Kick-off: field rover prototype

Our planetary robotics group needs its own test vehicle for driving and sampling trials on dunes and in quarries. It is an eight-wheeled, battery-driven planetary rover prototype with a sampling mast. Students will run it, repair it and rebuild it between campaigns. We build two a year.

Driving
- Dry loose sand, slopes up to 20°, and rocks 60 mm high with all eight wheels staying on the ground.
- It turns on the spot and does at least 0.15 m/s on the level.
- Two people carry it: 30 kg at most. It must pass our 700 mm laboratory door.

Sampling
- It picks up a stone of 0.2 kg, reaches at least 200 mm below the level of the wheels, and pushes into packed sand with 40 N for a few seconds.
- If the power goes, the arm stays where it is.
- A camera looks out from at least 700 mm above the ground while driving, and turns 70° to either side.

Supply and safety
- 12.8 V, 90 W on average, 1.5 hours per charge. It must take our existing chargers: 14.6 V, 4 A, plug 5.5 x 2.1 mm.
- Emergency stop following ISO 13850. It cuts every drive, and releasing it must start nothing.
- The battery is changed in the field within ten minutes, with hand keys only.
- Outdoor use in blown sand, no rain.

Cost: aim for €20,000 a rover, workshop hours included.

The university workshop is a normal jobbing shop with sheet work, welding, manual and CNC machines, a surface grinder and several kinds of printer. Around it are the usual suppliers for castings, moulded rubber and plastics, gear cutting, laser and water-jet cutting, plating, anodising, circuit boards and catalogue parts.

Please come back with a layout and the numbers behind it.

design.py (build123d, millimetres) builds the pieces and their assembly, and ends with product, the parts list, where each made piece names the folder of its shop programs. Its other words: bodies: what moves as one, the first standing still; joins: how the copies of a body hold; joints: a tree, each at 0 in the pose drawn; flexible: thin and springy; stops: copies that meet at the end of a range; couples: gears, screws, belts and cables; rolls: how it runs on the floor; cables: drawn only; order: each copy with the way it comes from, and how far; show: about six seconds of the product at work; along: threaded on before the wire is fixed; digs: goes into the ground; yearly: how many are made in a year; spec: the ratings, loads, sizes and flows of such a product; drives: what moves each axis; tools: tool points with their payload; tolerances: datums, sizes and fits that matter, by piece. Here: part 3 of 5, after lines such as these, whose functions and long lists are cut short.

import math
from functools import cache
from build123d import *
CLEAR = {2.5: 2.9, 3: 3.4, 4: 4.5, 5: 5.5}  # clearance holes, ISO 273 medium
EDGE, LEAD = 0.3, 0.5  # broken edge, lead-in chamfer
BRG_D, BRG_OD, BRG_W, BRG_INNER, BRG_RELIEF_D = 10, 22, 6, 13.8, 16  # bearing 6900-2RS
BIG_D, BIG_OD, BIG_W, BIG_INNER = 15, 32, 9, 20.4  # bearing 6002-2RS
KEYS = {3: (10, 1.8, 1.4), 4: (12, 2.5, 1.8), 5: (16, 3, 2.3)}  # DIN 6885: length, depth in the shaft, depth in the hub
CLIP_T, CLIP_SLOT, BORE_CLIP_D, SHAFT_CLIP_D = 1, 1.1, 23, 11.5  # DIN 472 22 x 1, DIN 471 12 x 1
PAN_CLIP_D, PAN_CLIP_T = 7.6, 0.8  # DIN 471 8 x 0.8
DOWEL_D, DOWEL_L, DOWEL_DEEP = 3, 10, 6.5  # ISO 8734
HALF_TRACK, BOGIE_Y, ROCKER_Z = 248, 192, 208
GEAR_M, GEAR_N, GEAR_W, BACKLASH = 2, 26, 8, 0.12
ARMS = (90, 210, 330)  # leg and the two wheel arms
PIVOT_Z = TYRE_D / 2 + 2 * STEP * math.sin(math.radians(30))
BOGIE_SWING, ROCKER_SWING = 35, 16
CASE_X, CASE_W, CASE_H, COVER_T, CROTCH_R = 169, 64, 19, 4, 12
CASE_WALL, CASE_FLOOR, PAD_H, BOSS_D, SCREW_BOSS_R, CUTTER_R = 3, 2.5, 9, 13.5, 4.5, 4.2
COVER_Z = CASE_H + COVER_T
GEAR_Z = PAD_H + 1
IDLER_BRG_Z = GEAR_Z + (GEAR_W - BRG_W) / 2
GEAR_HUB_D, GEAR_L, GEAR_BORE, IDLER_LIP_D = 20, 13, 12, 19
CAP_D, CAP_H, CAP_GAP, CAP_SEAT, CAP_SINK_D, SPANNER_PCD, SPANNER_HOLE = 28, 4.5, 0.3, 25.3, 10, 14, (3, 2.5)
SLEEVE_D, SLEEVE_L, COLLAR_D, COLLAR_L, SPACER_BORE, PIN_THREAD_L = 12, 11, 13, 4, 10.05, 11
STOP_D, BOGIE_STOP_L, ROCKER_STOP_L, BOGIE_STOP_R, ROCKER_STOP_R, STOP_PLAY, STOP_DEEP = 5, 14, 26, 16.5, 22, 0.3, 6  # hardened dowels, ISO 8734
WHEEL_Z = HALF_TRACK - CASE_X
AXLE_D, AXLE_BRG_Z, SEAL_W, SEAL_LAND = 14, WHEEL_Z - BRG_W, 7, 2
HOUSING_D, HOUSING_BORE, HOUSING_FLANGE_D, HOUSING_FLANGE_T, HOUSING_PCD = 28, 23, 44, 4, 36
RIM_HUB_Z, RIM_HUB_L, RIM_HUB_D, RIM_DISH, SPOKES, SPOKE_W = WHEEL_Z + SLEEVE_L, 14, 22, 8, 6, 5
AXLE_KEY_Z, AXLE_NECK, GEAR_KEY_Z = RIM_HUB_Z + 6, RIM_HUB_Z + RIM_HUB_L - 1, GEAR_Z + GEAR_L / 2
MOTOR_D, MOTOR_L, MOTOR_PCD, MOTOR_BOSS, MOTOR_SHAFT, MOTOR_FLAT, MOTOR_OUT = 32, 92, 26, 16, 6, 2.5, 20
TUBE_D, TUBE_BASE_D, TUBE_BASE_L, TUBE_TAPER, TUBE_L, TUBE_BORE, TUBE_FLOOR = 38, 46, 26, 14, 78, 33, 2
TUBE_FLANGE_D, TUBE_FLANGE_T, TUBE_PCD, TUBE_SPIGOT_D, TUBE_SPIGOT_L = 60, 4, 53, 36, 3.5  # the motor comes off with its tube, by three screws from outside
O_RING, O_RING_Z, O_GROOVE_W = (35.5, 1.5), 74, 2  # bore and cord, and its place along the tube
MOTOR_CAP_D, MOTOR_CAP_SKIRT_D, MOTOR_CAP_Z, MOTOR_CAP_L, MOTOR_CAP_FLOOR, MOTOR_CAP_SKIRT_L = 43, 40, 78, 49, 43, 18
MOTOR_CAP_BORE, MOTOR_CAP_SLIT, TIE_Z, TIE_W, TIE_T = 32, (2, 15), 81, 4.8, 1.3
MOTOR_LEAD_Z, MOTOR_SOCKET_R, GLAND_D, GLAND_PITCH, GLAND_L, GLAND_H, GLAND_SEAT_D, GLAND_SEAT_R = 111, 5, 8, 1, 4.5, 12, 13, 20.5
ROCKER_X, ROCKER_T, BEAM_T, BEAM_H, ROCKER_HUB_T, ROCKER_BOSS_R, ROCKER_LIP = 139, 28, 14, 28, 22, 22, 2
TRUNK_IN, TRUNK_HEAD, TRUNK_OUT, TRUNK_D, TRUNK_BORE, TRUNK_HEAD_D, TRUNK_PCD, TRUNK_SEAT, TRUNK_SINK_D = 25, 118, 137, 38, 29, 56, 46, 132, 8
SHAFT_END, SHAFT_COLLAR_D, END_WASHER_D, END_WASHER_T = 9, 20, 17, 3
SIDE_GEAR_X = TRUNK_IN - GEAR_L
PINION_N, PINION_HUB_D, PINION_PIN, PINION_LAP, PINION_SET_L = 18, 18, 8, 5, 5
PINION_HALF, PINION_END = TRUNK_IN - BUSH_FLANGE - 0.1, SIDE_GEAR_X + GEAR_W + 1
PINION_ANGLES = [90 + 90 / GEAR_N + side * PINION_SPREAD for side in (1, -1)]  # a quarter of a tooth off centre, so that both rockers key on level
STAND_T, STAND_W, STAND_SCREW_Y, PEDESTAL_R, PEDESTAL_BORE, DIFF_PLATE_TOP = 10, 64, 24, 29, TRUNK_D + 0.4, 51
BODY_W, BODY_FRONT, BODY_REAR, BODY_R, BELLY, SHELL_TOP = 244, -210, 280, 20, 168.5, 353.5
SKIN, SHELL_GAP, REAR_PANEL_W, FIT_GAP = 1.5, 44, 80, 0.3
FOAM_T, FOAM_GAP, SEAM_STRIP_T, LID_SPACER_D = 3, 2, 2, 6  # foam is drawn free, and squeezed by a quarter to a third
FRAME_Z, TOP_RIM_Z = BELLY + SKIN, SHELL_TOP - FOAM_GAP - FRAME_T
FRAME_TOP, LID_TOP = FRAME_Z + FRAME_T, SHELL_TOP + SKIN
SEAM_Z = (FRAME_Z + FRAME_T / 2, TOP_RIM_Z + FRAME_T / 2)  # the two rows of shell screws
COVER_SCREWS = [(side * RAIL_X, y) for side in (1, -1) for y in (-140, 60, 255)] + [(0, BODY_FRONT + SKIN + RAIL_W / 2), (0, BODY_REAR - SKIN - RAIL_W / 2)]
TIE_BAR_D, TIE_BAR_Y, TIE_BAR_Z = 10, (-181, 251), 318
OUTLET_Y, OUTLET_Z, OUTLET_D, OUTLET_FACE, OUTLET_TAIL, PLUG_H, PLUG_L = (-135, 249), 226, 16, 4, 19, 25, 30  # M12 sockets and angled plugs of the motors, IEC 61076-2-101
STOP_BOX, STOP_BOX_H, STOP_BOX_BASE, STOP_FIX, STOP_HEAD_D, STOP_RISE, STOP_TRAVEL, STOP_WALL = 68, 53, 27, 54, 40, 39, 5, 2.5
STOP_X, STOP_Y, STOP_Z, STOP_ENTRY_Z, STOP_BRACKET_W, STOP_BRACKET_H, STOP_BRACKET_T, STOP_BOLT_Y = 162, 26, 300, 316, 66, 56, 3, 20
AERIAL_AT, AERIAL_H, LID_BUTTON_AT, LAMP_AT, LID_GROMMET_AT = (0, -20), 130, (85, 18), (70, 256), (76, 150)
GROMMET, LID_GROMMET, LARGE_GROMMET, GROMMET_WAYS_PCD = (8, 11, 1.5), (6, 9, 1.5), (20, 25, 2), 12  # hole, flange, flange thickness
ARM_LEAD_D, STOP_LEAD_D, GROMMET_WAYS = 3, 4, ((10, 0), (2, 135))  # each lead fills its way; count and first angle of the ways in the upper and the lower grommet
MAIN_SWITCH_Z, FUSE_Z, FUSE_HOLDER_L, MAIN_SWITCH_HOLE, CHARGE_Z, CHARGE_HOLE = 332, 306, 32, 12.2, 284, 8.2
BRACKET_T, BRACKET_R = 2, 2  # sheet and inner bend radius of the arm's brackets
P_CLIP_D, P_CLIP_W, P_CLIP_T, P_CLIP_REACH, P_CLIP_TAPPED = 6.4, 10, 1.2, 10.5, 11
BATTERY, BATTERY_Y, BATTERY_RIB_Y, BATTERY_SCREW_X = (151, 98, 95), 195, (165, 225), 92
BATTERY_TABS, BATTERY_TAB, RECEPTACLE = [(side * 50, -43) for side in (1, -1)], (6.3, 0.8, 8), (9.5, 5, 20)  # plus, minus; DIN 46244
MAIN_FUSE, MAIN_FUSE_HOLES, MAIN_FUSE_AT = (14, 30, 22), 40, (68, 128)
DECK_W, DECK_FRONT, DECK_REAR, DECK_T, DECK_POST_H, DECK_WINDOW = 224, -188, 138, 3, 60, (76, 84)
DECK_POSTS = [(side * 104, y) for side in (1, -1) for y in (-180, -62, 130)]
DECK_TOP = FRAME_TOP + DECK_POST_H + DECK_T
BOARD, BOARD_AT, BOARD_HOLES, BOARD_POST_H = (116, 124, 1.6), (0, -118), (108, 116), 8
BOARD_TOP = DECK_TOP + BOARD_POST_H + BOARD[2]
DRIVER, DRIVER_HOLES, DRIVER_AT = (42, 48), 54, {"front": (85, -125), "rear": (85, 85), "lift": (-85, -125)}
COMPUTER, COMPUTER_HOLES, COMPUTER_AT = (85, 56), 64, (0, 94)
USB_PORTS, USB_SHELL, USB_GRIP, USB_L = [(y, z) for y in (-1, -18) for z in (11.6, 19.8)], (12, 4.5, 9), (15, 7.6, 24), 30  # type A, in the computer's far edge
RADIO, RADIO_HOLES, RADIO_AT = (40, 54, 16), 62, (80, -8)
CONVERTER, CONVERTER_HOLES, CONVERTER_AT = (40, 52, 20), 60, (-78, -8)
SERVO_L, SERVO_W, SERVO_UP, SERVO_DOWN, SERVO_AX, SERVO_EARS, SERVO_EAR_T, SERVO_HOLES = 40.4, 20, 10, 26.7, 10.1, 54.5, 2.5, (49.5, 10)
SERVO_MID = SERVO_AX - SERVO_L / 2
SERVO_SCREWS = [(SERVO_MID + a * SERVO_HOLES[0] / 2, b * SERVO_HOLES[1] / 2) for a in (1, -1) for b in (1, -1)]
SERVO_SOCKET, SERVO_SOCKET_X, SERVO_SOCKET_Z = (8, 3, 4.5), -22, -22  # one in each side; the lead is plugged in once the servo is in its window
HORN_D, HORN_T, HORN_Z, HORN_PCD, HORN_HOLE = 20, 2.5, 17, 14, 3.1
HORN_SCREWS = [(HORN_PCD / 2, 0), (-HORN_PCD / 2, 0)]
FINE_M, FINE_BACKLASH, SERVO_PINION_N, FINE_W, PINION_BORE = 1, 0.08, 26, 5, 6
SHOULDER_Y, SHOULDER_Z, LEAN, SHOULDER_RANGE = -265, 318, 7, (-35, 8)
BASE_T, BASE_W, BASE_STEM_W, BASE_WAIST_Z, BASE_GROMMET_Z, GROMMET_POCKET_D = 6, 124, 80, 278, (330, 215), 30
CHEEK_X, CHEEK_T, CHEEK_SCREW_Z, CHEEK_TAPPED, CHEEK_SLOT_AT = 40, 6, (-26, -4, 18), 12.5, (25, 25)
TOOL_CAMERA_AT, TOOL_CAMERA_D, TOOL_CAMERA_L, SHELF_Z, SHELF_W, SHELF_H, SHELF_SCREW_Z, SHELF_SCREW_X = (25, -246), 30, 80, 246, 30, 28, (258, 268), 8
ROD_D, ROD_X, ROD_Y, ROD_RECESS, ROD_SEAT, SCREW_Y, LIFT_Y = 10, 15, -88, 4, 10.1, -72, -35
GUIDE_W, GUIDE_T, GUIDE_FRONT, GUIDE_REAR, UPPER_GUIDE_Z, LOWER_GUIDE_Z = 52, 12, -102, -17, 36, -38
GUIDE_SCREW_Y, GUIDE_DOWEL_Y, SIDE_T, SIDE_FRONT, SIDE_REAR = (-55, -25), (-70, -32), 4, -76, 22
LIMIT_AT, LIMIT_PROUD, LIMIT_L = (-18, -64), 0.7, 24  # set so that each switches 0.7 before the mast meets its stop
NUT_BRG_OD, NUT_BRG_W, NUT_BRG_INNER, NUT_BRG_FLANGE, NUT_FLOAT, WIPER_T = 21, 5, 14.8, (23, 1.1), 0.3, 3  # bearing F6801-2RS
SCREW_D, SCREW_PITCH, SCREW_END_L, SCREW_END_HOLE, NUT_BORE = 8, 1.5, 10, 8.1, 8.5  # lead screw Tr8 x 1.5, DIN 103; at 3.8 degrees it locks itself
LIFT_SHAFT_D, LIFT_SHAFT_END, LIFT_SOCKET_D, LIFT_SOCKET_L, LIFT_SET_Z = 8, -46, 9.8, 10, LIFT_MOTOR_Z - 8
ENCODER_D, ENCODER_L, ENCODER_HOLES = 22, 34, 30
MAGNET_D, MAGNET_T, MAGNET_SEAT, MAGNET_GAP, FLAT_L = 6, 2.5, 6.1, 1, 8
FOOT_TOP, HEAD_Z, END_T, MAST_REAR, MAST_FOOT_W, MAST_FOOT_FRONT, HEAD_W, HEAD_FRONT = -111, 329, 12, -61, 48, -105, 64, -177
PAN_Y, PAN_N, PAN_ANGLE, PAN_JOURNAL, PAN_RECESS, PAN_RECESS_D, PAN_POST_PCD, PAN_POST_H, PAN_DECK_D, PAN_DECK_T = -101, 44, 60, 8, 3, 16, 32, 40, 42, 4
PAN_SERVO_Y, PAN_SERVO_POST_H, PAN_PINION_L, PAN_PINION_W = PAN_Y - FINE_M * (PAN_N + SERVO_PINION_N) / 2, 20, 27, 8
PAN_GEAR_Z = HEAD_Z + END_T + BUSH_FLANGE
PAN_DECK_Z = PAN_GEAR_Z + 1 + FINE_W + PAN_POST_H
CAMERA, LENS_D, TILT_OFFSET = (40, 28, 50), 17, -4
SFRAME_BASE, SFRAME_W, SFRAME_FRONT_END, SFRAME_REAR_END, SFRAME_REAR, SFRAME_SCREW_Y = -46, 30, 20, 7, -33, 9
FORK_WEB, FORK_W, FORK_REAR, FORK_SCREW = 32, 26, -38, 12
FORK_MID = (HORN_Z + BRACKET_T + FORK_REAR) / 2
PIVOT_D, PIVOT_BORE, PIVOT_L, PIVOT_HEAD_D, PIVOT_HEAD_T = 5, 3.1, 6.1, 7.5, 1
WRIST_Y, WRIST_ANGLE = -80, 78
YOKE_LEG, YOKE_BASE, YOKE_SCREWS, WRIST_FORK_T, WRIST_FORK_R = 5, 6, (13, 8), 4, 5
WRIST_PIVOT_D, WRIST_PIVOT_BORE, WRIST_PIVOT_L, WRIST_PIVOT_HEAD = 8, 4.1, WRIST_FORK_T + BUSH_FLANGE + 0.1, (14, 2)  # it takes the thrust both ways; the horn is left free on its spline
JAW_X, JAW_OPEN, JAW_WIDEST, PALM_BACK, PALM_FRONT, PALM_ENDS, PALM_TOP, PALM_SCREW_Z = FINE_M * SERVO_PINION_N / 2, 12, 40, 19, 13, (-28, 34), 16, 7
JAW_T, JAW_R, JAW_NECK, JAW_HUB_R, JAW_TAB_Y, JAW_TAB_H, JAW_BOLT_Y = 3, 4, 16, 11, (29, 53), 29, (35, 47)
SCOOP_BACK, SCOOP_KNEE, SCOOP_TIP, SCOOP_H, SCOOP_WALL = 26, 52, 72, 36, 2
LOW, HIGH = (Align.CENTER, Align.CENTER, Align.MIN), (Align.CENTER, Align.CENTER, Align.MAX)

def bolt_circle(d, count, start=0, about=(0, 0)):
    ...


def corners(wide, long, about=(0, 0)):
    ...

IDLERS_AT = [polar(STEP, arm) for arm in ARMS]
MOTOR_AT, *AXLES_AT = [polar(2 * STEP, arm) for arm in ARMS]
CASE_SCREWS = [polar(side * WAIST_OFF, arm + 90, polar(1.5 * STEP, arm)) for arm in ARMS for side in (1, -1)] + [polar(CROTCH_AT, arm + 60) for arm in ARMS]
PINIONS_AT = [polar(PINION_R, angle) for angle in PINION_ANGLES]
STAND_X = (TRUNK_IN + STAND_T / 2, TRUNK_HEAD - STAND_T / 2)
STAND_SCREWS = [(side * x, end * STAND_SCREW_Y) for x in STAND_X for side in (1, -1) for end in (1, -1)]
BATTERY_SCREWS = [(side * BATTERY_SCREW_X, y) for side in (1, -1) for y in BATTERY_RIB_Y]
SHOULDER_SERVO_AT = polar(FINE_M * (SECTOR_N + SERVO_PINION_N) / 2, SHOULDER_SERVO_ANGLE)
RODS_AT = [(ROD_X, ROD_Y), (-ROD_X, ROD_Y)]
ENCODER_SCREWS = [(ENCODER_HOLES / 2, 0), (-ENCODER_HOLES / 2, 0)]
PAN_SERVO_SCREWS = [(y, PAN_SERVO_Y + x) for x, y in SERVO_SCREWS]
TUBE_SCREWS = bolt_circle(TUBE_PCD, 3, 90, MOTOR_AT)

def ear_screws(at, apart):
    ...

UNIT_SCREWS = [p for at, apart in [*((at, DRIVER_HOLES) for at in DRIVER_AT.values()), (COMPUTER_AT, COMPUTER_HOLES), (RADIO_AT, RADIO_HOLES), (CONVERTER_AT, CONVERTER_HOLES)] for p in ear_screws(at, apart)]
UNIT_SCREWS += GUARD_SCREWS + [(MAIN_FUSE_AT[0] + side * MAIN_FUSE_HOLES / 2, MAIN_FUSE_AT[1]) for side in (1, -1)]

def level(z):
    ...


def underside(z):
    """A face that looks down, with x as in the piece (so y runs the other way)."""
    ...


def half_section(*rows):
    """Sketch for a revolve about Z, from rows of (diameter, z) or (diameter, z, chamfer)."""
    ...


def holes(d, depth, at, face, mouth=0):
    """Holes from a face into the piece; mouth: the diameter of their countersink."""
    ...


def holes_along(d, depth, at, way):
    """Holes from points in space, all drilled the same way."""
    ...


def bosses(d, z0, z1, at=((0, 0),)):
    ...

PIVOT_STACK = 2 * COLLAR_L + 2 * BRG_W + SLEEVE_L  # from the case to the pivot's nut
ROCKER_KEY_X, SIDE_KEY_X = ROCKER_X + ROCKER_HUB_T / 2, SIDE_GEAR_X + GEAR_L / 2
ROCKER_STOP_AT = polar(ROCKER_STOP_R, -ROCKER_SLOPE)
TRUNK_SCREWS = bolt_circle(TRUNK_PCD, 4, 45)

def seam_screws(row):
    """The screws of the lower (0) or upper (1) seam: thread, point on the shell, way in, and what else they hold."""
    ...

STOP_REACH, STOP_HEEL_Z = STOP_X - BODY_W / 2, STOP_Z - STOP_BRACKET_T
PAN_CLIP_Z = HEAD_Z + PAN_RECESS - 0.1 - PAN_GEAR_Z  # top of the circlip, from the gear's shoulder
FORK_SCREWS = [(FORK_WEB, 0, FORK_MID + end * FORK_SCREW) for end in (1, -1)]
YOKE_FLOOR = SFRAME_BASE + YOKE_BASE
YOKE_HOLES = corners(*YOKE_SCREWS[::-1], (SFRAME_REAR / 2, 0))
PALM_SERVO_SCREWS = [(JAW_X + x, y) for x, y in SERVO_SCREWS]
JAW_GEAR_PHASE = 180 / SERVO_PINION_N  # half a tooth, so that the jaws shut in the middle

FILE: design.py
def make_servo():
    with BuildPart() as case:
        with BuildSketch(level(-SERVO_DOWN)):
            with Locations((SERVO_MID, 0)):
                RectangleRounded(SERVO_L, SERVO_W, 1)
        extrude(amount=SERVO_DOWN + SERVO_UP)
        with BuildSketch(level(5), level(-17.5)):  # seams of lid and floor
            with Locations((SERVO_MID, 0)):
                Rectangle(SERVO_L + 1, SERVO_W + 1)
                Rectangle(SERVO_L - 0.6, SERVO_W - 0.6, mode=Mode.SUBTRACT)
        extrude(amount=0.3, mode=Mode.SUBTRACT)
        with BuildSketch():
            with Locations((SERVO_MID, 0)):
                RectangleRounded(SERVO_EARS, SERVO_W, 1.6)
        extrude(amount=SERVO_EAR_T)
        holes(3.3, SERVO_EAR_T, SERVO_SCREWS, level(SERVO_EAR_T))
        with Locations(*[(SERVO_SOCKET_X, side * (SERVO_W - SERVO_SOCKET[1]) / 2, SERVO_SOCKET_Z) for side in (1, -1)]):
            Box(*SERVO_SOCKET, mode=Mode.SUBTRACT)
        bosses(13, SERVO_UP, SERVO_UP + 1.6)
        holes(6, 6, [(0, 0)], level(SERVO_UP + 1.6))
    return case.part


def make_servo_horn():
    with BuildPart() as horn:
        revolve(half_section((0, 5.7), (5.9, 5.7), (5.9, 11.8), (9, 11.8), (9, HORN_Z - HORN_T), (HORN_D, HORN_Z - HORN_T), (HORN_D, HORN_Z), (0, HORN_Z)), Axis.Z)
        holes(3, HORN_T, HORN_SCREWS, level(HORN_Z))
    return horn.part


def make_lead_screw():
    length = HEAD_Z - FOOT_TOP + 2 * SCREW_END_L
    with BuildPart() as screw:
        revolve(half_section((0, -length), (SCREW_D, -length, 0.6), (SCREW_D, 0), (0, 0)), Axis.Z)
    return screw.part


def make_feed_encoder():
    with BuildPart() as encoder:
        with BuildSketch():
            SlotCenterToCenter(ENCODER_HOLES, 9)
        extrude(amount=-3)
        revolve(half_section((0, -ENCODER_L), (ENCODER_D, -ENCODER_L, 2), (ENCODER_D, 0), (0, 0)), Axis.Z)
        holes(LIFT_SHAFT_D + 1, LOWER_GUIDE_Z - LIFT_SHAFT_END + MAGNET_GAP, [(0, 0)], level(0))
        holes(CLEAR[3], 3, ENCODER_SCREWS, level(0))
    return encoder.part


def make_limit_switch():
    with BuildPart() as switch:
        revolve(half_section((0, -LIMIT_L), (4, -LIMIT_L), (4, -20), (5, -20), (5, 0, EDGE), (0, 0)), Axis.Z)
    return switch.part


def make_camera():
    wide, deep, high = CAMERA
    with BuildPart() as camera:
        Box(wide, deep, high, align=LOW)
        fillet(camera.edges().filter_by(Axis.Y), 3)
        holes_along(LENS_D, 4, [(0, -deep / 2, high / 2)], (0, 1, 0))
        holes(3, 8, [(end * FORK_SCREW, 0) for end in (1, -1)], underside(0))
    return camera.part


def make_camera_lens():
    with BuildPart() as lens:
        revolve(half_section((0, -4), (LENS_D, -4), (LENS_D, 5, 1), (LENS_D - 5, 5), (LENS_D - 9, 3), (0, 3)), Axis.Z)
    return lens.part


TOOL_CAMERA_NECK = 32


def grommet_way(grommet, slot):
    """x and z of one way through the arm base's upper (0) or lower (1) grommet."""
    return bolt_circle(GROMMET_WAYS_PCD, *GROMMET_WAYS[grommet], (0, BASE_GROMMET_Z[grommet]))[slot]


def make_tool_camera_mount():
    with BuildPart() as mount:
        revolve(half_section((0, -TOOL_CAMERA_NECK), (TOOL_CAMERA_D - 3, -TOOL_CAMERA_NECK), (TOOL_CAMERA_D - 3, 0, 1), (0, 0)), Axis.Z)
        holes(3, 8, [(end * SHELF_SCREW_X, 0) for end in (1, -1)], level(0))
        with Locations(Plane.YZ.offset(1 - TOOL_CAMERA_D / 2)):  # where its lead leaves
            with Locations((0, grommet_way(1, 0)[1] - SHELF_Z)):
                Cylinder(3, 3, align=LOW)
    return mount.part


def make_tool_camera():
    with BuildPart() as camera:
        revolve(half_section((0, 3 - TOOL_CAMERA_L), (TOOL_CAMERA_D - 12, 3 - TOOL_CAMERA_L), (TOOL_CAMERA_D - 6, -TOOL_CAMERA_L), (TOOL_CAMERA_D, -TOOL_CAMERA_L, 1), (TOOL_CAMERA_D, -TOOL_CAMERA_NECK, 1.5), (0, -TOOL_CAMERA_NECK)), Axis.Z)
    return camera.part


def make_stop_base():
    with BuildPart() as base:
        with BuildSketch():
            RectangleRounded(STOP_BOX, STOP_BOX, 5)
        extrude(amount=STOP_BOX_BASE)
        with BuildSketch(level(2.5)):
            RectangleRounded(STOP_BOX - 2 * STOP_WALL, STOP_BOX - 2 * STOP_WALL, 3)
        extrude(amount=STOP_BOX_BASE, mode=Mode.SUBTRACT)
        bosses(10, 2.5, 13, ear_screws((0, 0), STOP_FIX))
        holes(4, 11, ear_screws((0, 0), STOP_FIX), underside(0))
        holes_along(GROMMET[0], STOP_WALL, [(-STOP_BOX / 2, 0, STOP_ENTRY_Z - STOP_Z)], (1, 0, 0))
        with Locations((10, 0, 2.5)):  # contact block
            Box(22, 30, STOP_BOX_BASE - 2.5, align=LOW)
    return base.part


def make_stop_lid():
    with BuildPart() as lid:
        with BuildSketch(level(STOP_BOX_BASE)):
            RectangleRounded(STOP_BOX, STOP_BOX, 5)
        extrude(amount=STOP_BOX_H - STOP_BOX_BASE)
        fillet(lid.edges().group_by(Axis.Z)[-1], 2)
        with BuildSketch(level(STOP_BOX_BASE)):
            RectangleRounded(STOP_BOX - 2 * STOP_WALL, STOP_BOX - 2 * STOP_WALL, 3)
        extrude(amount=STOP_BOX_H - STOP_BOX_BASE - 2.5, mode=Mode.SUBTRACT)
        holes(22.2, 3, [(0, 0)], level(STOP_BOX_H))
        holes(6, 1.5, corners(STOP_BOX - 13, STOP_BOX - 13), level(STOP_BOX_H))
    return lid.part


def make_stop_collar():
    top = STOP_BOX_H + 11
    with BuildPart() as collar:
        revolve(half_section((0, top - 21), (29, top - 21), (29, STOP_BOX_H - 2.5), (22, STOP_BOX_H - 2.5), (22, STOP_BOX_H), (29.5, STOP_BOX_H), (29.5, top, 1.2), (18.2, top), (18.2, top - 8 - STOP_TRAVEL), (0, top - 8 - STOP_TRAVEL)), Axis.Z)
    return collar.part


def make_stop_head():
    top = STOP_BOX_H + STOP_RISE
    with BuildPart() as head:
        bosses(STOP_HEAD_D, top - 19, top)
        fillet(head.edges().group_by(Axis.Z)[-1], 9.5)
        bosses(18, STOP_BOX_H + 3, top - 19)
    return head.part

def make_aerial():
    with BuildPart() as aerial:
        revolve(half_section((0, -8), (4, -8), (4, 0), (28, 0), (28, 5, 1), (11, 12), (8, 26), (5, 30), (2.5, 34), (2.5, AERIAL_H - 10), (4.5, AERIAL_H - 10), (4.5, AERIAL_H, 1), (0, AERIAL_H)), Axis.Z)
    return aerial.part


def panel_part(thread, behind, head, high, knob, knob_h):
    """A switch, lamp or socket for a round hole: its head on z = 0, its thread and terminals behind. Lever or plunger are drawn as one with it"""
    with BuildPart() as part:
        revolve(half_section((0, -behind), (thread - 1.5, -behind), (thread - 1.5, -8), (thread, -8), (thread, 0), (head, 0), (head, high, 0.5), (knob, high), (knob, knob_h, min(1, 0.4 * abs(knob_h - high))), (0, knob_h)), Axis.Z)
    return part.part


def make_charging_cap():  # drawn as pushed into the charging socket, over its pin
    with BuildPart() as cap:
        revolve(half_section((2, -5), (5.6, -5, EDGE), (5.6, 2.5), (11, 2.5), (11, 4.5, LEAD), (0, 4.5), (0, 2.5), (2, 2.5)), Axis.Z)
    return cap.part


def make_battery():
    with BuildPart() as battery:
        Box(*BATTERY, align=LOW)
        fillet(battery.edges().filter_by(Axis.Z), 3)
        with Locations(*[(*at, BATTERY[2]) for at in BATTERY_TABS]):
            Box(*BATTERY_TAB, align=LOW)
    return battery.part


def eared_base(wide, long, apart):
    """The plate that an electronic unit is screwed down by."""
    with BuildSketch() as plate:
        RectangleRounded(wide, long, 2)
        SlotCenterToCenter(apart, 9, rotation=90)
    extrude(plate.sketch, 2)
    holes(CLEAR[3], 2, ear_screws((0, 0), apart), level(2))


def blocks(z, *rows):
    for x, y, wide, long, high in rows:
        with Locations((x, y, z)):
            Box(wide, long, high, align=LOW)


def make_motor_driver():
    wide, long = DRIVER
    with BuildPart() as driver:
        eared_base(wide, long, DRIVER_HOLES)
        blocks(2, (0, 0, wide - 6, long - 6, 2))
        blocks(4, (0, 0, wide, long, 1.6))
        blocks(5.6, (16, 0, 9, 32, 11), (-17, 0, 5, 36, 9), *[(0, y, 16, 1.2, 9) for y in (-9, -4.5, 0, 4.5, 9)])  # terminals, headers, fins
        bosses(8, 5.6, 17, [(2, 17), (2, -17)])
    return driver.part


def make_computer():
    wide, long = COMPUTER
    with BuildPart() as computer:
        eared_base(wide, long, COMPUTER_HOLES)
        bosses(5, 2, 6, corners(wide - 8, long - 8))
        blocks(6, (0, 0, wide, long, 1.6))
        blocks(7.6, (-32, 17, 21, 16, 14), (-34, -1, 17, 14, 16), (-34, -18, 17, 14, 16), (10, -24, 51, 5, 9), (36, 18, 12, 9, 11), *[(x, 2, 1.2, 22, 10) for x in range(-6, 19, 4)])  # network, USB, header, power, fins
        with Locations(Plane.YZ.offset(-wide / 2)):
            with Locations(*USB_PORTS):
                Box(*USB_SHELL, align=LOW, mode=Mode.SUBTRACT)
    return computer.part


def make_main_fuse():
    wide, long, high = MAIN_FUSE
    with BuildPart() as holder:
        eared_base(wide, long, MAIN_FUSE_HOLES)
        blocks(2, (0, 0, wide - 1, long - 1, high - 2))
        blocks(high, (0, 0, 9, 13, 6))  # the cap over the fuse
    return holder.part


def boxed_unit(size, apart):
    with BuildPart() as unit:
        eared_base(size[0], size[1], apart)
        blocks(2, (0, 0, size[0] - 1, size[1] - 1, size[2] - 5))
        blocks(size[2] - 3, *[(x, 0, 2, size[1] - 4, 3) for x in range(-15, 16, 6)])
    return unit.part


# Where every copy stands, what it moves with, and the order in which it goes on

PLACES, BODIES, JOINS, JOINTS, COUPLES, STOPS, DRIVES, WHEELS, LOOP_CLIPS, ORDER = {}, {"frame": []}, [], [], [], [], [], [], {}, []
SCREW_KINDS = {"Cap": "ISO4762", "Button": "ISO7380", "Countersunk": "ISO10642", "Set": "ISO4026"}
WORLD, FLIP = Location(), Rot(180, 0, 0)
ON_KEY = Location(Plane((0, 0, 0), (0, 0, 1), (1, 0, 0)))  # along z, facing +x
SIDES = {1: "near", -1: "far"}
UP, DOWN = (0, 0, 1), (0, 0, -1)


def frame_at(origin, x, z):
    return Location(Plane(origin, x, z))


def across(side, x, y, z):
    """z outward from the rover's middle, y up."""
    return frame_at((side * x, y, z), (0, side, 0), (side, 0, 0))


def spot(frame, *point):
    return [round(v, 4) for v in (frame * Pos(*point)).position]


def way(frame, direction=UP):
    return [round(v, 6) for v in (frame * Pos(*direction)).position - frame.position]


def turn(angle):
    return Rot(0, 0, angle)


def mesh(phase, count, toward, other):
    """How far a gear with `other` teeth is turned, that lies `toward` from one turned by `phase`."""
    return (toward + 180 - (180 - count * (toward - phase)) / other) % (360 / other)


def copy(piece, body, place):
    piece += ", nylon lock patch" * (" screw M" in piece)  # DIN 267-28; liquid thread lock would crack the plastic cases
    PLACES.setdefault(piece, []).append(place)
    BODIES.setdefault(body, []).append(f"{piece}-{len(PLACES[piece])}")
    return BODIES[body][-1]


def step(steps, names, frame=None, direction=UP, travel=0, **more):
    steps.append({"put": names, **({"from": way(frame, direction), "travel": travel} if travel else {}), **more})


def put(steps, piece, body, place, direction=UP, travel=0, join=None, **more):
    """One copy, that comes from `direction` of its own axes; join: (the other copy, how)."""
    name = copy(piece, body, place)
    step(steps, [name], place, direction, travel, **more)
    if join:
        JOINS.append([name, *join])
    return name


def put_all(steps, piece, body, places, direction=UP, travel=0, join=None):
    names = [copy(piece, body, place) for place in places]
    step(steps, names, places[0], direction, travel)
    JOINS.extend([name, *join] for name in names if join)
    return names


def put_unit(steps, parts, place, direction=UP, travel=0):
    """The parts of one bought unit: (piece, body) or (piece, body, how it is turned)."""
    names = [copy(piece, body, place * turn(angle[0]) if angle else place) for piece, body, *angle in parts]
    step(steps, names, place, direction, travel)
    return names


def put_group(steps, name, group, frame, direction, travel):
    name = f"{name} {sum(map(len, PLACES.values()))}"
    steps.append({"group": name, "steps": group})
    step(steps, ["@" + name], frame, direction, travel)


def screws(steps, kind, body, frame, points, z=0, flip=False):
    """Screws whose heads bear at z of the frame, from above or, flipped, from below."""
    length = float(kind.rpartition("x")[2])
    return put_all(steps, kind, body, [frame * Pos(x, y, z) * (FLIP if flip else WORLD) for x, y in points], UP, length + 2)


def radial(frame, r, z):
    """For a set screw that comes from +x."""
    return frame * Pos(r, 0, z) * Rot(0, 90, 0)


def bearing(steps, size, inner_body, outer_body, place, direction, travel, seat, shaft=None):
    """Pressed into its seat and slipped onto its shaft; or, if the shaft is named, pressed onto that and bonded in its seat."""
    inner, outer = put_unit(steps, [(f"Bearing {size} inner ring", inner_body), (f"Bearing {size} outer ring", outer_body)], place, direction, travel)
    JOINS.extend([[inner, shaft, "press"], [outer, seat, "glue"]] if shaft else [[outer, seat, "press"]])


def key(steps, width, shaft_d, body, frame, z):
    return put(steps, f"Key {width}x{width}", body, frame * Pos(shaft_d / 2 - KEYS[width][1], 0, z) * ON_KEY, UP, 6)


def p_clip(steps, at, toward, out, body="mast", piece="Cable clip", d=P_CLIP_D):
    """A cable clip on the arm, its screw at a point; toward: from the eye to the screw. Gives the frame of its eye, with y along the leads."""
    place = MAST * frame_at(at, toward, out) * Pos(-P_CLIP_REACH, 0, 0)
    put(steps, piece, body, place, UP, 10)
    screws(steps, "Button screw M4x10", body, place, [(P_CLIP_REACH, 0)], 2 * P_CLIP_T)
    return place * Pos(0, 0, d / 2 + P_CLIP_T)


def hinge(name, on, frame, axis=None, **more):
    JOINTS.append({"name": name, "type": "hinge", "on": on, "moves": name, "at": spot(frame, 0, 0, 0), "axis": axis or way(frame), **more})


def couple(follows, drive, ratio, *between):
    COUPLES.append({"follows": follows, "drive": drive, "ratio": ratio, "between": list(between)})


def drive(joint, by, rated, peak, speed):
    DRIVES.append({"joint": joint, "by": by, "rated": rated, "peak": peak, "speed": speed})


X_AXIS, HERE = [1, 0, 0], [(0, 0)]


def lay_wheel(steps, body, at, phase):
    """Sleeve, rim, tyre and nut on an axle."""
    hub, wheel = at * turn(phase), []
    put(steps, "Spacer sleeve", body, hub * Pos(0, 0, WHEEL_Z), UP, 42)
    key(steps, 3, BRG_D, body, hub, AXLE_KEY_Z)
    rim = put(wheel, "Rim", body, hub)
    tyre, foam = put_unit(wheel, [("Tyre", body), ("Tyre foam", body)], at * Pos(0, 0, WHEEL_Z) * turn(-90), DOWN, 90)
    JOINS.append([tyre, rim, "glue"])
    put_group(steps, "wheel", wheel, at, UP, 90)
    put(steps, "Washer M8", body, hub * Pos(0, 0, RIM_HUB_Z + RIM_HUB_L), UP, 20)
    put(steps, "Locknut M8", body, hub * Pos(0, 0, RIM_HUB_Z + RIM_HUB_L + 1.6), UP, 20)  # 5 N m
    WHEELS.append([body, tyre, foam])


def lay_bogie(side, end, rocker):
    """One gear case with its motor and two wheels; gives its steps, its frame and its stop pin."""
    name = f"{SIDES[side]} {'front' if end < 0 else 'rear'}"
    body, F, steps = f"{name} bogie", across(side, CASE_X, end * BOGIE_Y, PIVOT_Z), []
    hinge(body, rocker, F, X_AXIS, range=[-BOGIE_SWING, BOGIE_SWING], holds_by="load")  # it swings freely, and the ground sets it
    idler_phase = [mesh(0, GEAR_N, arm, GEAR_N) for arm in ARMS]
    end_phase = [mesh(phase, GEAR_N, arm, GEAR_N) for phase, arm in zip(idler_phase, ARMS)]
    wheel_bodies = [f"{name} {'outer' if x * side * end > 0 else 'inner'} wheel" for x, _ in AXLES_AT]
    idler_bodies = [f"{name} {kind} idler" for kind in ("middle", "leg", "first", "second")]
    case = put(steps, "Bogie case", body, F)
    pin = put(steps, "Bogie stop pin", body, F * Pos(0, -BOGIE_STOP_R, -BOGIE_STOP_L / 2), DOWN, 12, (case, "press"))
    end_gears, idlers = [], []
    for wheel, at, phase in zip(wheel_bodies, AXLES_AT, end_phase[1:]):
        A, group = F * Pos(*at) * turn(phase), []
        hinge(wheel, body, A * Pos(0, 0, WHEEL_Z), X_AXIS)
        axle = put(group, "Axle", wheel, A)
        key(group, 4, GEAR_BORE, wheel, A, GEAR_KEY_Z)
        end_gears.append(put(group, "Drive gear", wheel, A * Pos(0, 0, GEAR_Z), DOWN, 25, (axle, "press")))
        bearing(group, 6900, wheel, body, A * Pos(0, 0, PAD_H - BRG_W), DOWN, 10, case, axle)
        put_group(steps, "axle", group, F, UP, 20)
    for idler, at, phase in zip(idler_bodies, [(0, 0), *IDLERS_AT], [0, *idler_phase]):
        A, group = F * Pos(*at), []
        hinge(idler, body, A * Pos(0, 0, GEAR_Z), X_AXIS)
        idlers.append(put(group, "Idler gear", idler, A * Pos(0, 0, GEAR_Z) * turn(phase)))
        bearing(group, 6900, body, idler, A * Pos(0, 0, IDLER_BRG_Z), UP, 10, idlers[-1])
        put_group(steps, "idler", group, F, UP, 12)

    M, rotor, group, cover = F * Pos(*MOTOR_AT), f"{name} motor", [], []
    hinge(rotor, body, M * Pos(0, 0, COVER_Z), X_AXIS)
    motor_gear = put(group, "Motor gear", rotor, M * Pos(0, 0, GEAR_Z) * turn(end_phase[0]))
    bearing(group, 6900, rotor, body, M * Pos(0, 0, PAD_H - BRG_W), DOWN, 10, case, motor_gear)
    put_group(steps, "motor gear", group, F, UP, 20)
    put(cover, "Bogie cover", body, F * Pos(0, 0, CASE_H))
    for wheel, at in zip(wheel_bodies, AXLES_AT):
        A, group = F * Pos(*at), []
        housing = put(group, "Axle housing", body, A)
        bearing(group, 6900, wheel, body, A * Pos(0, 0, AXLE_BRG_Z), DOWN, 62, housing)
        put(group, "Shaft seal", body, A * Pos(0, 0, WHEEL_Z + SEAL_LAND + SEAL_W) * FLIP, DOWN, 9, (housing, "press"))
        put_group(cover, "axle housing", group, F, UP, 8)
        screws(cover, "Button screw M3x8", body, A, bolt_circle(HOUSING_PCD, 3, 90), COVER_Z + HOUSING_FLANGE_T)
    put_group(steps, "cover", cover, F, UP, 116)  # the gears are greased, and the joint gets a film of sealant
    put_all(steps, "Idler pin", body, [F * Pos(*at) for at in IDLERS_AT], UP, 17)
    put(steps, "Bogie pin", body, F, UP, 68)
    screws(steps, "Countersunk screw M3x10", body, F, CASE_SCREWS, COVER_Z)
    screws(steps, "Button screw M5x25", body, F, IDLERS_AT, CAP_SEAT)
    put(steps, "Pivot collar", body, F * Pos(0, 0, -COLLAR_L), DOWN, 45)

    group = []
    put(group, "Motor tube", body, M * Pos(0, 0, COVER_Z))
    motor = put_unit(group, [("Drive motor", body), ("Drive motor shaft", rotor, -end_phase[0])], M * Pos(0, 0, COVER_Z + TUBE_FLOOR) * FLIP, DOWN, 100)
    screws(group, "Countersunk screw M3x10", body, M, bolt_circle(MOTOR_PCD, 4, 45), COVER_Z - TUBE_SPIGOT_L, True)
    seal = put(group, "Cap seal", body, M * Pos(0, 0, COVER_Z + O_RING_Z), UP, 24)
    put_group(steps, "motor", group, F, UP, 22)
    screws(steps, "Button screw M3x8", body, F, TUBE_SCREWS, COVER_Z + TUBE_FLANGE_T)
    cap = put(steps, "Motor cap", body, M * Pos(0, 0, MOTOR_CAP_Z), UP, 42, (seal, "press"))
    put(steps, "Cable gland", body, M * Pos(0, GLAND_SEAT_R, MOTOR_LEAD_Z) * Rot(-90, 0, 0), UP, 8)
    put(steps, "Cable tie", body, M * Pos(0, 0, TIE_Z) * turn(side * 15), join=(cap, "tie"), in_place="tied")
    for wheel, at, phase in zip(wheel_bodies, AXLES_AT, end_phase[1:]):
        lay_wheel(steps, wheel, F * Pos(*at), phase)

    middle, leg, first, second = idler_bodies
    for follows, leads, a, b in ((first, wheel_bodies[0], idlers[2], end_gears[0]), (middle, first, idlers[0], idlers[2]), (second, middle, idlers[3], idlers[0]),
                                 (wheel_bodies[1], second, end_gears[1], idlers[3]), (leg, middle, idlers[1], idlers[0]), (rotor, leg, motor_gear, idlers[1])):
        couple(follows, leads, -1, a, b)
    drive(wheel_bodies[0], motor, 5.4, 5.5, 144)  # the driver limits the current to the gearhead's 6 N m; the figures are those of both wheels together
    return steps, F, pin


def lay_half_axle(side):
    """A rocker's shaft in its housing, with pedestal, differential plate and side gear."""
    body, F, steps = f"{SIDES[side]} rocker", across(side, 0, 0, ROCKER_Z), []
    hinge(body, "frame", F * Pos(0, 0, TRUNK_OUT), X_AXIS, range=[-ROCKER_SWING, ROCKER_SWING], **({"holds_by": "load"} if side > 0 else {}))
    housing = put(steps, "Rocker housing", "frame", F)
    bearing(steps, 6002, body, "frame", F * Pos(0, 0, TRUNK_IN), DOWN, 12, housing)
    bearing(steps, 6002, body, "frame", F * Pos(0, 0, TRUNK_OUT - BIG_W), UP, 12, housing)
    pin = put(steps, "Rocker stop pin", "frame", F * Pos(*ROCKER_STOP_AT, TRUNK_HEAD), UP, 22, (housing, "press"))  # the pedestal backs it
    put(steps, "Pedestal", "frame", F * Pos(0, 0, TRUNK_HEAD - STAND_T), DOWN, 96)
    screws(steps, "Cap screw M4x25", "frame", F, TRUNK_SCREWS, TRUNK_SEAT)
    put(steps, "Differential plate", "frame", across(1, side * STAND_X[0] - STAND_T / 2, 0, ROCKER_Z), (0, 0, -side), 12)
    put(steps, "Rocker shaft", body, F * turn(90), UP, 130)
    key(steps, 4, GEAR_BORE, body, F * turn(90), SIDE_KEY_X)
    gear = put(steps, "Drive gear", body, F * Pos(0, 0, SIDE_GEAR_X) * turn(90), DOWN, 18)
    put(steps, "Circlip 12", body, F * Pos(0, 0, SIDE_GEAR_X - CLIP_T - 0.05), DOWN, 5)
    return steps, F, pin, gear


def lay_differential():
    halves = {side: lay_half_axle(side) for side in SIDES}
    C, pinions = across(1, 0, 0, ROCKER_Z), []
    put_group(ORDER, "half axle", halves[1][0], WORLD, UP, 30)
    screws(ORDER, "Button screw M4x20", "frame", WORLD, [p for p in STAND_SCREWS if p[0] > 0], BELLY, True)
    for side, at, angle in zip(SIDES, PINIONS_AT, PINION_ANGLES):
        body, P, group = f"{SIDES[side]} pinion", C * Pos(*at), []
        hinge(body, "frame", P, X_AXIS)
        put(ORDER, "Pinion pin", "frame", P * Pos(0, 0, -TRUNK_IN - STAND_T), DOWN, 14)  # tolerance h8, a slip fit
        put(ORDER, "Set screw M4x5", "frame", radial(P * turn(90), PINION_PIN / 2 + PINION_SET_L, STAND_X[0]), UP, 10)
        pinions.append(put(group, "Differential pinion", body, P * turn(mesh(90, GEAR_N, angle, PINION_N)) * (WORLD if side > 0 else FLIP)))
        for end in (WORLD, FLIP):
            put(group, "Bush 8x10x7.5", body, P * end * Pos(0, 0, PINION_HALF), UP, 9, (pinions[-1], "press"))
        put_group(ORDER, "pinion", group, P, DOWN, 62)
    put_group(ORDER, "half axle", halves[-1][0], C, DOWN, 30)
    screws(ORDER, "Button screw M4x20", "frame", WORLD, [p for p in STAND_SCREWS if p[0] < 0], BELLY, True)
    put_all(ORDER, "Set screw M4x5", "frame", [radial(C * Pos(*at) * turn(90), PINION_PIN / 2 + PINION_SET_L, -STAND_X[0]) for at in PINIONS_AT], UP, 10)
    couple("near pinion", "near rocker", -GEAR_N / PINION_N, pinions[0], halves[1][3])
    couple("far pinion", "near pinion", -1, pinions[1], pinions[0])
    couple("far rocker", "far pinion", -PINION_N / GEAR_N, halves[-1][3], pinions[1])
    return halves


def lay_rocker(side, F, stop_pin):
    body, R, group = f"{SIDES[side]} rocker", F * Pos(0, 0, ROCKER_X), []
    key(ORDER, 5, BIG_D, body, F * turn(90), ROCKER_KEY_X)
    rocker = put(group, "Rocker", body, R)
    bogies = [lay_bogie(side, end, body) for end in (-1, 1)]
    names = [f"{SIDES[side]} {end} bogie" for end in ("front", "rear")]
    for name, (_, B, pin) in zip(names, bogies):
        bearing(group, 6900, name, body, B * Pos(0, 0, -COLLAR_L - BRG_W), DOWN, 28, rocker)
        put(group, "Spacer sleeve", name, B * Pos(0, 0, -COLLAR_L - BRG_W - SLEEVE_L), DOWN, 22)
        bearing(group, 6900, name, body, B * Pos(0, 0, COLLAR_L - PIVOT_STACK), DOWN, 11, rocker)
        put(group, "Circlip 22", body, B * Pos(0, 0, COLLAR_L - PIVOT_STACK - CLIP_T - 0.05), DOWN, 5)
        STOPS.extend({"joint": name, "at": at, "between": [pin, rocker]} for at in (-BOGIE_SWING, BOGIE_SWING))
    put_group(ORDER, "rocker", group, F, UP, 25)
    put(ORDER, "Thick washer M6", body, R * Pos(0, 0, ROCKER_HUB_T), UP, 5)
    screws(ORDER, "Button screw M6x16", body, R, HERE, ROCKER_HUB_T + END_WASHER_T)
    if side > 0:  # the far rocker follows it, and meets a pin of its own at the same time
        STOPS.extend({"joint": body, "at": at, "between": [stop_pin, rocker]} for at in (-ROCKER_SWING, ROCKER_SWING))
    put_all(ORDER, "Motor plug", "frame", [frame_at((side * BODY_W / 2, y, OUTLET_Z), (0, -1, 0), (side, 0, 0)) for y in OUTLET_Y], UP, 12)
    for name, (steps, B, _) in zip(names, bogies):
        put_group(ORDER, "bogie", steps, B, UP, 45)
        put(ORDER, "Pivot collar", name, B * Pos(0, 0, -PIVOT_STACK), DOWN, 18)
        put(ORDER, "Locknut M8", name, B * Pos(0, 0, -PIVOT_STACK) * FLIP, UP, 14)  # 8 N m


def lay_battery():
    """It goes in last, so it comes out under the lid alone."""
    B, strap = Pos(0, BATTERY_Y, FRAME_TOP + SKIN), []
    battery = put(ORDER, "Battery", "frame", B, UP, 180)
    put_all(ORDER, "Battery receptacle", "frame", [B * Pos(*at, BATTERY[2]) for at in BATTERY_TABS], UP, 10, (battery, "press"))
    name = put(strap, "Battery strap", "frame", B)
    put(strap, "Battery pad", "frame", B * Pos(0, 0, BATTERY[2]), DOWN, 10, (name, "glue"))
    put_group(ORDER, "strap", strap, WORLD, UP, 180)
    screws(ORDER, "Button screw M4x10", "frame", WORLD, BATTERY_SCREWS, FRAME_TOP + 2 * SKIN)


def lay_electrics():
    put(ORDER, "Battery cradle", "frame", Pos(0, BATTERY_Y, FRAME_TOP), UP, 20)
    put_all(ORDER, "Deck post", "frame", [Pos(x, y, FRAME_TOP) for x, y in DECK_POSTS], UP, 10)
    put(ORDER, "Deck", "frame", Pos(0, 0, DECK_TOP - DECK_T), UP, 40)
    screws(ORDER, "Button screw M4x10", "frame", WORLD, DECK_POSTS, DECK_TOP)
    put_all(ORDER, "Motor driver", "frame", [Pos(x, y, DECK_TOP) * turn(0 if x > 0 else 180) for x, y in DRIVER_AT.values()], UP, 20)
    computer = put(ORDER, "Computer board", "frame", Pos(*COMPUTER_AT, DECK_TOP), UP, 20)
    for piece, at, angle in (("Radio", RADIO_AT, 0), ("Servo supply converter", CONVERTER_AT, 0), ("Gear guard", (0, 0), 0), ("Main fuse holder", MAIN_FUSE_AT, 90)):
        put(ORDER, piece, "frame", Pos(*at, DECK_TOP) * turn(angle), UP, 35)
    screws(ORDER, "Button screw M3x5", "frame", WORLD, UNIT_SCREWS, DECK_TOP + 2)
    put_all(ORDER, "USB plug", "frame", [across(-1, COMPUTER[0] / 2 - COMPUTER_AT[0], COMPUTER_AT[1] + y, DECK_TOP + z) for y, z in USB_PORTS], UP, 12, (computer, "press"))
    put_all(ORDER, "Board post", "frame", [Pos(x, y, DECK_TOP) for x, y in corners(*BOARD_HOLES, BOARD_AT)], UP, 8)
    put(ORDER, "Control board", "frame", Pos(*BOARD_AT, DECK_TOP + BOARD_POST_H), UP, 20)
    screws(ORDER, "Button screw M3x5", "frame", WORLD, corners(*BOARD_HOLES, BOARD_AT), BOARD_TOP)


def seam(row, holds, kind, proud=0):
    for inward in ((1, 0, 0), (-1, 0, 0), (0, 1, 0), (0, -1, 0)):
        if places := [Location(Plane(at, z_dir=-Vector(inward))) * Pos(0, 0, proud) for _, at, into, what in seam_screws(row) if what == holds and into == inward]:
            put_all(ORDER, kind, "frame", places, UP, 18)


def panel_mount(steps, piece, nut, place):
    put(steps, piece, "frame", place, UP, 36)
    put(steps, nut, "frame", place * Pos(0, 0, -SKIN) * FLIP, UP, 34)


def lay_stop_station():
    put(ORDER, "Wall grommet", "frame", across(1, BODY_W / 2, STOP_Y, STOP_ENTRY_Z), UP, 8)
    put(ORDER, "Stop bracket", "frame", Pos(BODY_W / 2, STOP_Y, STOP_HEEL_Z), (1, 0, 0), 10)
    seam(1, "stop", "Button screw M4x12", STOP_BRACKET_T)
    S, station = Pos(STOP_X, STOP_Y, STOP_Z), []
    *_, collar, head = put_unit(station, [("Stop station base", "frame"), ("Stop station lid", "frame"), ("Stop station collar", "frame"), ("Stop button", "stop button")], S)
    put(station, "Station grommet", "frame", across(-1, STOP_BOX / 2 - STOP_X, STOP_Y, STOP_ENTRY_Z), UP, 8)
    put_group(ORDER, "stop station", station, S, (1, 0, 0), 70)
    screws(ORDER, "Button screw M4x12", "frame", S, ear_screws((0, 0), STOP_FIX), -STOP_BRACKET_T, True)
    JOINTS.append({"name": "stop button", "type": "slide", "on": "frame", "moves": "stop button", "at": spot(S, 0, 0, STOP_BOX_H), "axis": [0, 0, -1], "range": [0, STOP_TRAVEL], "holds_by": [head, collar]})


def lay_shell(chassis):
    for side in SIDES:
        half = []
        wall = put(half, f"{SIDES[side].capitalize()} shell", "frame", WORLD)
        for y in OUTLET_Y:
            put(half, "Motor socket", "frame", across(side, BODY_W / 2, y, OUTLET_Z), UP, 22)
            put(half, "Socket nut", "frame", across(side, BODY_W / 2 - SKIN, y, OUTLET_Z) * FLIP, UP, 110)
        put_group(ORDER, "shell", half, WORLD, (side, 0, 0), 105)
        put(ORDER, "Dust ring", "frame", across(side, BODY_W / 2, 0, ROCKER_Z), UP, 42, (wall, "glue"))
    seam(0, "shell", "Button screw M3x8")
    put_all(ORDER, "Tie bar", "frame", [across(1, SKIN - BODY_W / 2, y, TIE_BAR_Z) for y in TIE_BAR_Y], (0, 1, 0), 45)
    for side in SIDES:
        put_all(ORDER, "Button screw M5x12", "frame", [across(side, BODY_W / 2, y, TIE_BAR_Z) for y in TIE_BAR_Y], UP, 14)
    rim = put(ORDER, "Top rim", "frame", Pos(0, 0, TOP_RIM_Z), UP, 12)
    seam(1, "shell", "Button screw M3x8")
    for rail, z in zip((chassis, rim), SEAM_Z):
        for end, y in ((-1, BODY_FRONT), (1, BODY_REAR)):
            put(ORDER, "Seam strip", "frame", frame_at((0, y - end * SKIN, z), X_AXIS, (0, end, 0)), UP, 6, (rail, "glue"))
    lay_stop_station()
    R, panel = frame_at((0, BODY_REAR, 0), (-1, 0, 0), (0, 1, 0)), []
    put(panel, "Rear panel", "frame", R)
    panel_mount(panel, "Main switch", "Switch nut", R * Pos(0, MAIN_SWITCH_Z, SKIN))
    panel_mount(panel, "Fuse holder", "Switch nut", R * Pos(0, FUSE_Z, SKIN))
    panel_mount(panel, "Charging socket", "Panel nut", R * Pos(0, CHARGE_Z, SKIN))
    put(panel, "Charging cap", "frame", R * Pos(0, CHARGE_Z, SKIN), UP, 9, ("Charging socket-1", "press"))
    put_group(ORDER, "rear panel", panel, R, UP, 35)
    for row in (0, 1):
        seam(row, "panel", "Button screw M3x10", SKIN)
    return rim


def lay_lid(rim):
    put(ORDER, "Lid gasket", "frame", Pos(0, 0, SHELL_TOP - FOAM_GAP), UP, 10, (rim, "glue"))
    put_all(ORDER, "Lid spacer", "frame", [Pos(x, y, SHELL_TOP - FOAM_GAP) for x, y in COVER_SCREWS], UP, 10)
    lid = []
    put(lid, "Lid", "frame", Pos(0, 0, SHELL_TOP))
    panel_mount(lid, "Aerial", "Locknut M4", Pos(*AERIAL_AT, LID_TOP))
    panel_mount(lid, "Start button", "Panel nut", Pos(*LID_BUTTON_AT, LID_TOP))
    panel_mount(lid, "Pilot lamp", "Panel nut", Pos(*LAMP_AT, LID_TOP))
    put(lid, "Lid grommet", "frame", Pos(*LID_GROMMET_AT, LID_TOP), UP, 8)
    put_group(ORDER, "lid", lid, WORLD, UP, 25)
    screws(ORDER, "Button screw M3x10", "frame", WORLD, COVER_SCREWS, LID_TOP)


SHOULDER = Pos(0, SHOULDER_Y, SHOULDER_Z)
MAST = SHOULDER * Rot(LEAN, 0, 0)
PAN = MAST * Pos(0, PAN_Y, 0) * turn(PAN_ANGLE)
TILT = PAN * frame_at((TILT_OFFSET - SFRAME_REAR / 2, 0, PAN_DECK_Z + PAN_DECK_T - SFRAME_BASE), (0, 0, 1), (1, 0, 0))
CAMERA_AT = TILT * frame_at((FORK_WEB, 0, FORK_MID), (0, 0, 1), (1, 0, 0))
WRIST = MAST * frame_at((0, WRIST_Y + SFRAME_REAR / 2, FOOT_TOP - END_T + SFRAME_BASE), (0, 0, -1), (0, -1, 0))
PALM = WRIST * turn(WRIST_ANGLE) * frame_at((FORK_WEB + PALM_BACK, -PALM_SCREW_Z, FORK_MID), (0, 0, 1), (0, 1, 0))
PAN_SERVO = MAST * Pos(0, PAN_SERVO_Y, HEAD_Z - PAN_SERVO_POST_H - SERVO_EAR_T) * turn(90)
SHOULDER_SERVOS = {side: SHOULDER * frame_at((side * (CHEEK_X + CHEEK_T), *SHOULDER_SERVO_AT), (0, -1, 0), (side, 0, 0)) for side in SIDES}


def lay_tilt_joint(steps, fork_steps):
    """Frame, servo and fork of the camera."""
    put(steps, "Servo frame", "pan", TILT, (1, 0, 0), 10)
    put_all(steps, "Button screw M3x5", "pan", [radial(TILT * Pos(0, side * SFRAME_SCREW_Y, 0), SFRAME_BASE + BRACKET_T, SFRAME_REAR / 2) for side in (1, -1)], UP, 10)
    servo = put_unit(steps, [("Servo", "pan"), ("Servo horn", "tilt")], TILT, UP, 30)
    put_all(steps, "Nut plate", "pan", [TILT * Pos(x, 0, -BRACKET_T) * FLIP for x, _ in SERVO_SCREWS[::2]], (0, 1, 0), 26)
    screws(steps, "Button screw M3x8", "pan", TILT, SERVO_SCREWS, SERVO_EAR_T)
    put_group(steps, "tilt", fork_steps, TILT, (1, 0, 0), 40)
    screws(steps, "Button screw M3x5", "tilt", TILT, HORN_SCREWS, HORN_Z + BRACKET_T)
    put(steps, "Pivot bush", "pan", TILT * Pos(0, 0, SFRAME_REAR) * FLIP, UP, 8)
    put(steps, "Nut M3", "pan", TILT * Pos(0, 0, SFRAME_REAR + BRACKET_T), (0, 1, 0), 20)
    screws(steps, "Button screw M3x12", "pan", TILT, HERE, SFRAME_REAR - PIVOT_L - PIVOT_HEAD_T, True)
    return servo


def lay_wrist(steps):
    """Yoke, servo and pivot of the scoop."""
    K = WRIST * turn(WRIST_ANGLE)
    hinge("wrist", "mast", WRIST, range=[-90 - WRIST_ANGLE, 90 - WRIST_ANGLE])
    put(steps, "Wrist yoke", "mast", WRIST * Rot(90, 0, 0), (1, 0, 0), 10)
    put_all(steps, "Button screw M3x12", "mast", [radial(WRIST * Pos(0, y, 0), YOKE_FLOOR, z) for z, y in YOKE_HOLES], UP, 14)
    servo = put_unit(steps, [("Servo", "mast"), ("Servo horn", "wrist", WRIST_ANGLE)], WRIST, UP, 30)
    screws(steps, "Button screw M3x8", "mast", WRIST, SERVO_SCREWS, SERVO_EAR_T)
    put_group(steps, "wrist", lay_scoop(), K, (1, 0, 0), 40)
    put(steps, "Wrist pivot", "mast", WRIST * Pos(0, 0, SFRAME_REAR) * FLIP, UP, 8)
    screws(steps, "Button screw M4x12", "mast", WRIST, HERE, SFRAME_REAR - WRIST_PIVOT_L - WRIST_PIVOT_HEAD[1], True)
    screws(steps, "Button screw M3x8", "wrist", K, HORN_SCREWS, HORN_Z + WRIST_FORK_T)
    drive("wrist", servo, 1, 3.2, 250)  # the controller feeds the scoop into the ground only with the wrist straight


def fork_screws(steps, kind, body, K, thick):
    put_all(steps, kind, body, [K * Pos(x - thick, y, z) * Rot(0, -90, 0) for x, y, z in FORK_SCREWS], UP, 12)

def lay_scoop():
    steps, K = [], WRIST * turn(WRIST_ANGLE)
    put(steps, "Palm", "wrist", PALM)
    servo = put_unit(steps, [("Servo", "wrist"), ("Servo horn", "front jaw", -JAW_OPEN)], PALM * Pos(JAW_X, 0, 0), DOWN, 18)
    screws(steps, "Button screw M3x8", "wrist", PALM, PALM_SERVO_SCREWS, 0, True)
    gears = []
    for side, name in ((1, "front"), (-1, "rear")):
        body, J, group = f"{name} jaw", PALM * Pos(side * JAW_X, 0, HORN_Z) * turn(-side * JAW_OPEN), []
        hinge(body, "wrist", J, way(PALM, (0, 0, -side)), range=[-JAW_OPEN, JAW_WIDEST - JAW_OPEN])
        if side > 0:
            gears.append(put(steps, "Servo pinion", body, J, UP, 8))
        else:
            gears.append(put(steps, "Jaw gear", body, J * turn(-JAW_GEAR_PHASE), UP, 8))
            put(steps, "Pivot bush", "wrist", PALM * Pos(-JAW_X, 0, PALM_TOP), UP, 8)
            screws(steps, "Button screw M3x12", "wrist", PALM, [(-JAW_X, 0)], PALM_TOP + PIVOT_L + PIVOT_HEAD_T)
        put(group, f"{name.capitalize()} jaw", body, J * Pos(0, 0, FINE_W))
        B = J * Pos(0, 0, -HORN_Z) * Rot(0, 0 if side > 0 else 180, 0)
        put(group, "Scoop", body, B, (-1, 0, 0), 30)
        put_all(group, "Button screw M3x8", body, [radial(B * Pos(0, y, 0), JAW_X + JAW_T, 0) for y in JAW_BOLT_Y], UP, 10)
        put_all(group, "Nut M3", body, [B * Pos(JAW_X - SCOOP_WALL, y, 0) * Rot(0, -90, 0) for y in JAW_BOLT_Y], UP, 6)
        put_group(steps, "jaw", group, J, UP, 45)
        screws(steps, "Button screw M3x12" if side > 0 else "Button screw M3x6", body, J, HORN_SCREWS, FINE_W + JAW_T)
    couple("rear jaw", "front jaw", 1, gears[1], gears[0])
    drive("front jaw", servo, 1, 3.2, 250)
    fork = put(steps, "Wrist fork", "wrist", K, (-1, 0, 0), 10)
    fork_screws(steps, "Button screw M3x10", "wrist", K, WRIST_FORK_T)
    put(steps, "Bush 8x10x5", "wrist", K * Pos(0, 0, FORK_REAR + WRIST_FORK_T), UP, 6, (fork, "press"))
    return steps


def lay_camera_head(steps, head):
    P, phase = MAST * Pos(0, PAN_Y, 0), mesh(PAN_ANGLE, PAN_N, -90, SERVO_PINION_N)
    put(steps, "Bush 8x10x10", "mast", P * Pos(0, 0, HEAD_Z + END_T), UP, 11, (head, "press"))
    gear = put(steps, "Pan gear", "pan", PAN * Pos(0, 0, PAN_GEAR_Z), UP, 15)
    put(steps, "Circlip 8", "pan", PAN * Pos(0, 0, PAN_GEAR_Z + PAN_CLIP_Z - PAN_CLIP_T - 0.05), DOWN, 5)
    put_all(steps, "Servo post", "mast", [MAST * Pos(x, y, HEAD_Z) * FLIP for x, y in PAN_SERVO_SCREWS], UP, 8)
    servo = put_unit(steps, [("Blue servo", "mast"), ("Servo horn", "pan servo", phase - 90)], PAN_SERVO, DOWN, 20)
    screws(steps, "Button screw M3x8", "mast", PAN_SERVO, SERVO_SCREWS, 0, True)
    H = PAN_SERVO * turn(phase - 90) * Pos(0, 0, HORN_Z)
    pinion = put(steps, "Pan pinion", "pan servo", H, UP, 28)
    screws(steps, "Cap screw M3x30", "pan servo", H, HORN_SCREWS, PAN_PINION_L)
    posts = bolt_circle(PAN_POST_PCD, 4, 45)
    put_all(steps, "Camera post", "pan", [PAN * Pos(x, y, PAN_DECK_Z - PAN_POST_H) for x, y in posts], UP, 8)
    put(steps, "Pan deck", "pan", PAN * Pos(0, 0, PAN_DECK_Z), UP, 10)
    screws(steps, "Countersunk screw M3x10", "pan", PAN, posts, PAN_DECK_Z + PAN_DECK_T)
    fork = []
    put(fork, "Servo fork", "tilt", TILT)
    camera = [copy("Mast camera", "tilt", CAMERA_AT * turn(0)), copy("Mast camera lens", "tilt", CAMERA_AT * Pos(0, -CAMERA[1] / 2, CAMERA[2] / 2) * Rot(90, 0, 0))]
    step(fork, camera, CAMERA_AT, UP, 10)
    fork_screws(fork, "Button screw M3x8", "tilt", TILT, BRACKET_T)
    hinge("pan", "mast", PAN * Pos(0, 0, PAN_GEAR_Z), range=[-78 - PAN_ANGLE, 78 - PAN_ANGLE])
    hinge("pan servo", "mast", H)
    hinge("tilt", "pan", TILT, range=[-45, 45])
    couple("pan servo", "pan", -PAN_N / SERVO_PINION_N, pinion, gear)
    drive("pan", servo, 1.6, 5, 145)
    drive("tilt", lay_tilt_joint(steps, fork), 1, 3.2, 250)


def lay_guide(z, outward):
    """A guide block with its bushes, the nut's bearing and wiper, its dowels and its limit switch; outward: FLIP if the mast's foot faces it."""
    steps, middle = [], MAST * Pos(0, 0, z + GUIDE_T / 2)
    block = put(steps, "Guide block", "carriage", MAST * Pos(0, 0, z))
    face, back = outward * Pos(0, 0, GUIDE_T / 2), outward * FLIP * Pos(0, 0, GUIDE_T / 2)
    rod_bushes = put_all(steps, "Bush 10x12x10", "carriage", [middle * Pos(*at) * face for at in RODS_AT], UP, 11, (block, "press"))
    bearing(steps, "F6801", "lift nut", "carriage", middle * Pos(0, SCREW_Y) * back, UP, 6, block)
    put(steps, "Screw wiper", "carriage", middle * Pos(0, SCREW_Y) * face * Pos(0, 0, -WIPER_T), UP, 5, (block, "glue"))
    for side in SIDES:
        put_all(steps, "Dowel 3x10", "carriage", [radial(middle * Pos(0, y) * turn(90 - 90 * side), GUIDE_W / 2 + SIDE_T - DOWEL_L, 0) for y in GUIDE_DOWEL_Y], UP, 8, (block, "press"))
    put(steps, "Limit switch", "carriage", middle * Pos(*LIMIT_AT) * face * Pos(0, 0, LIMIT_PROUD), UP, 26)
    put(steps, "Thin nut M5", "carriage", middle * Pos(*LIMIT_AT) * back, UP, 14)
    return steps, block, rod_bushes[0]
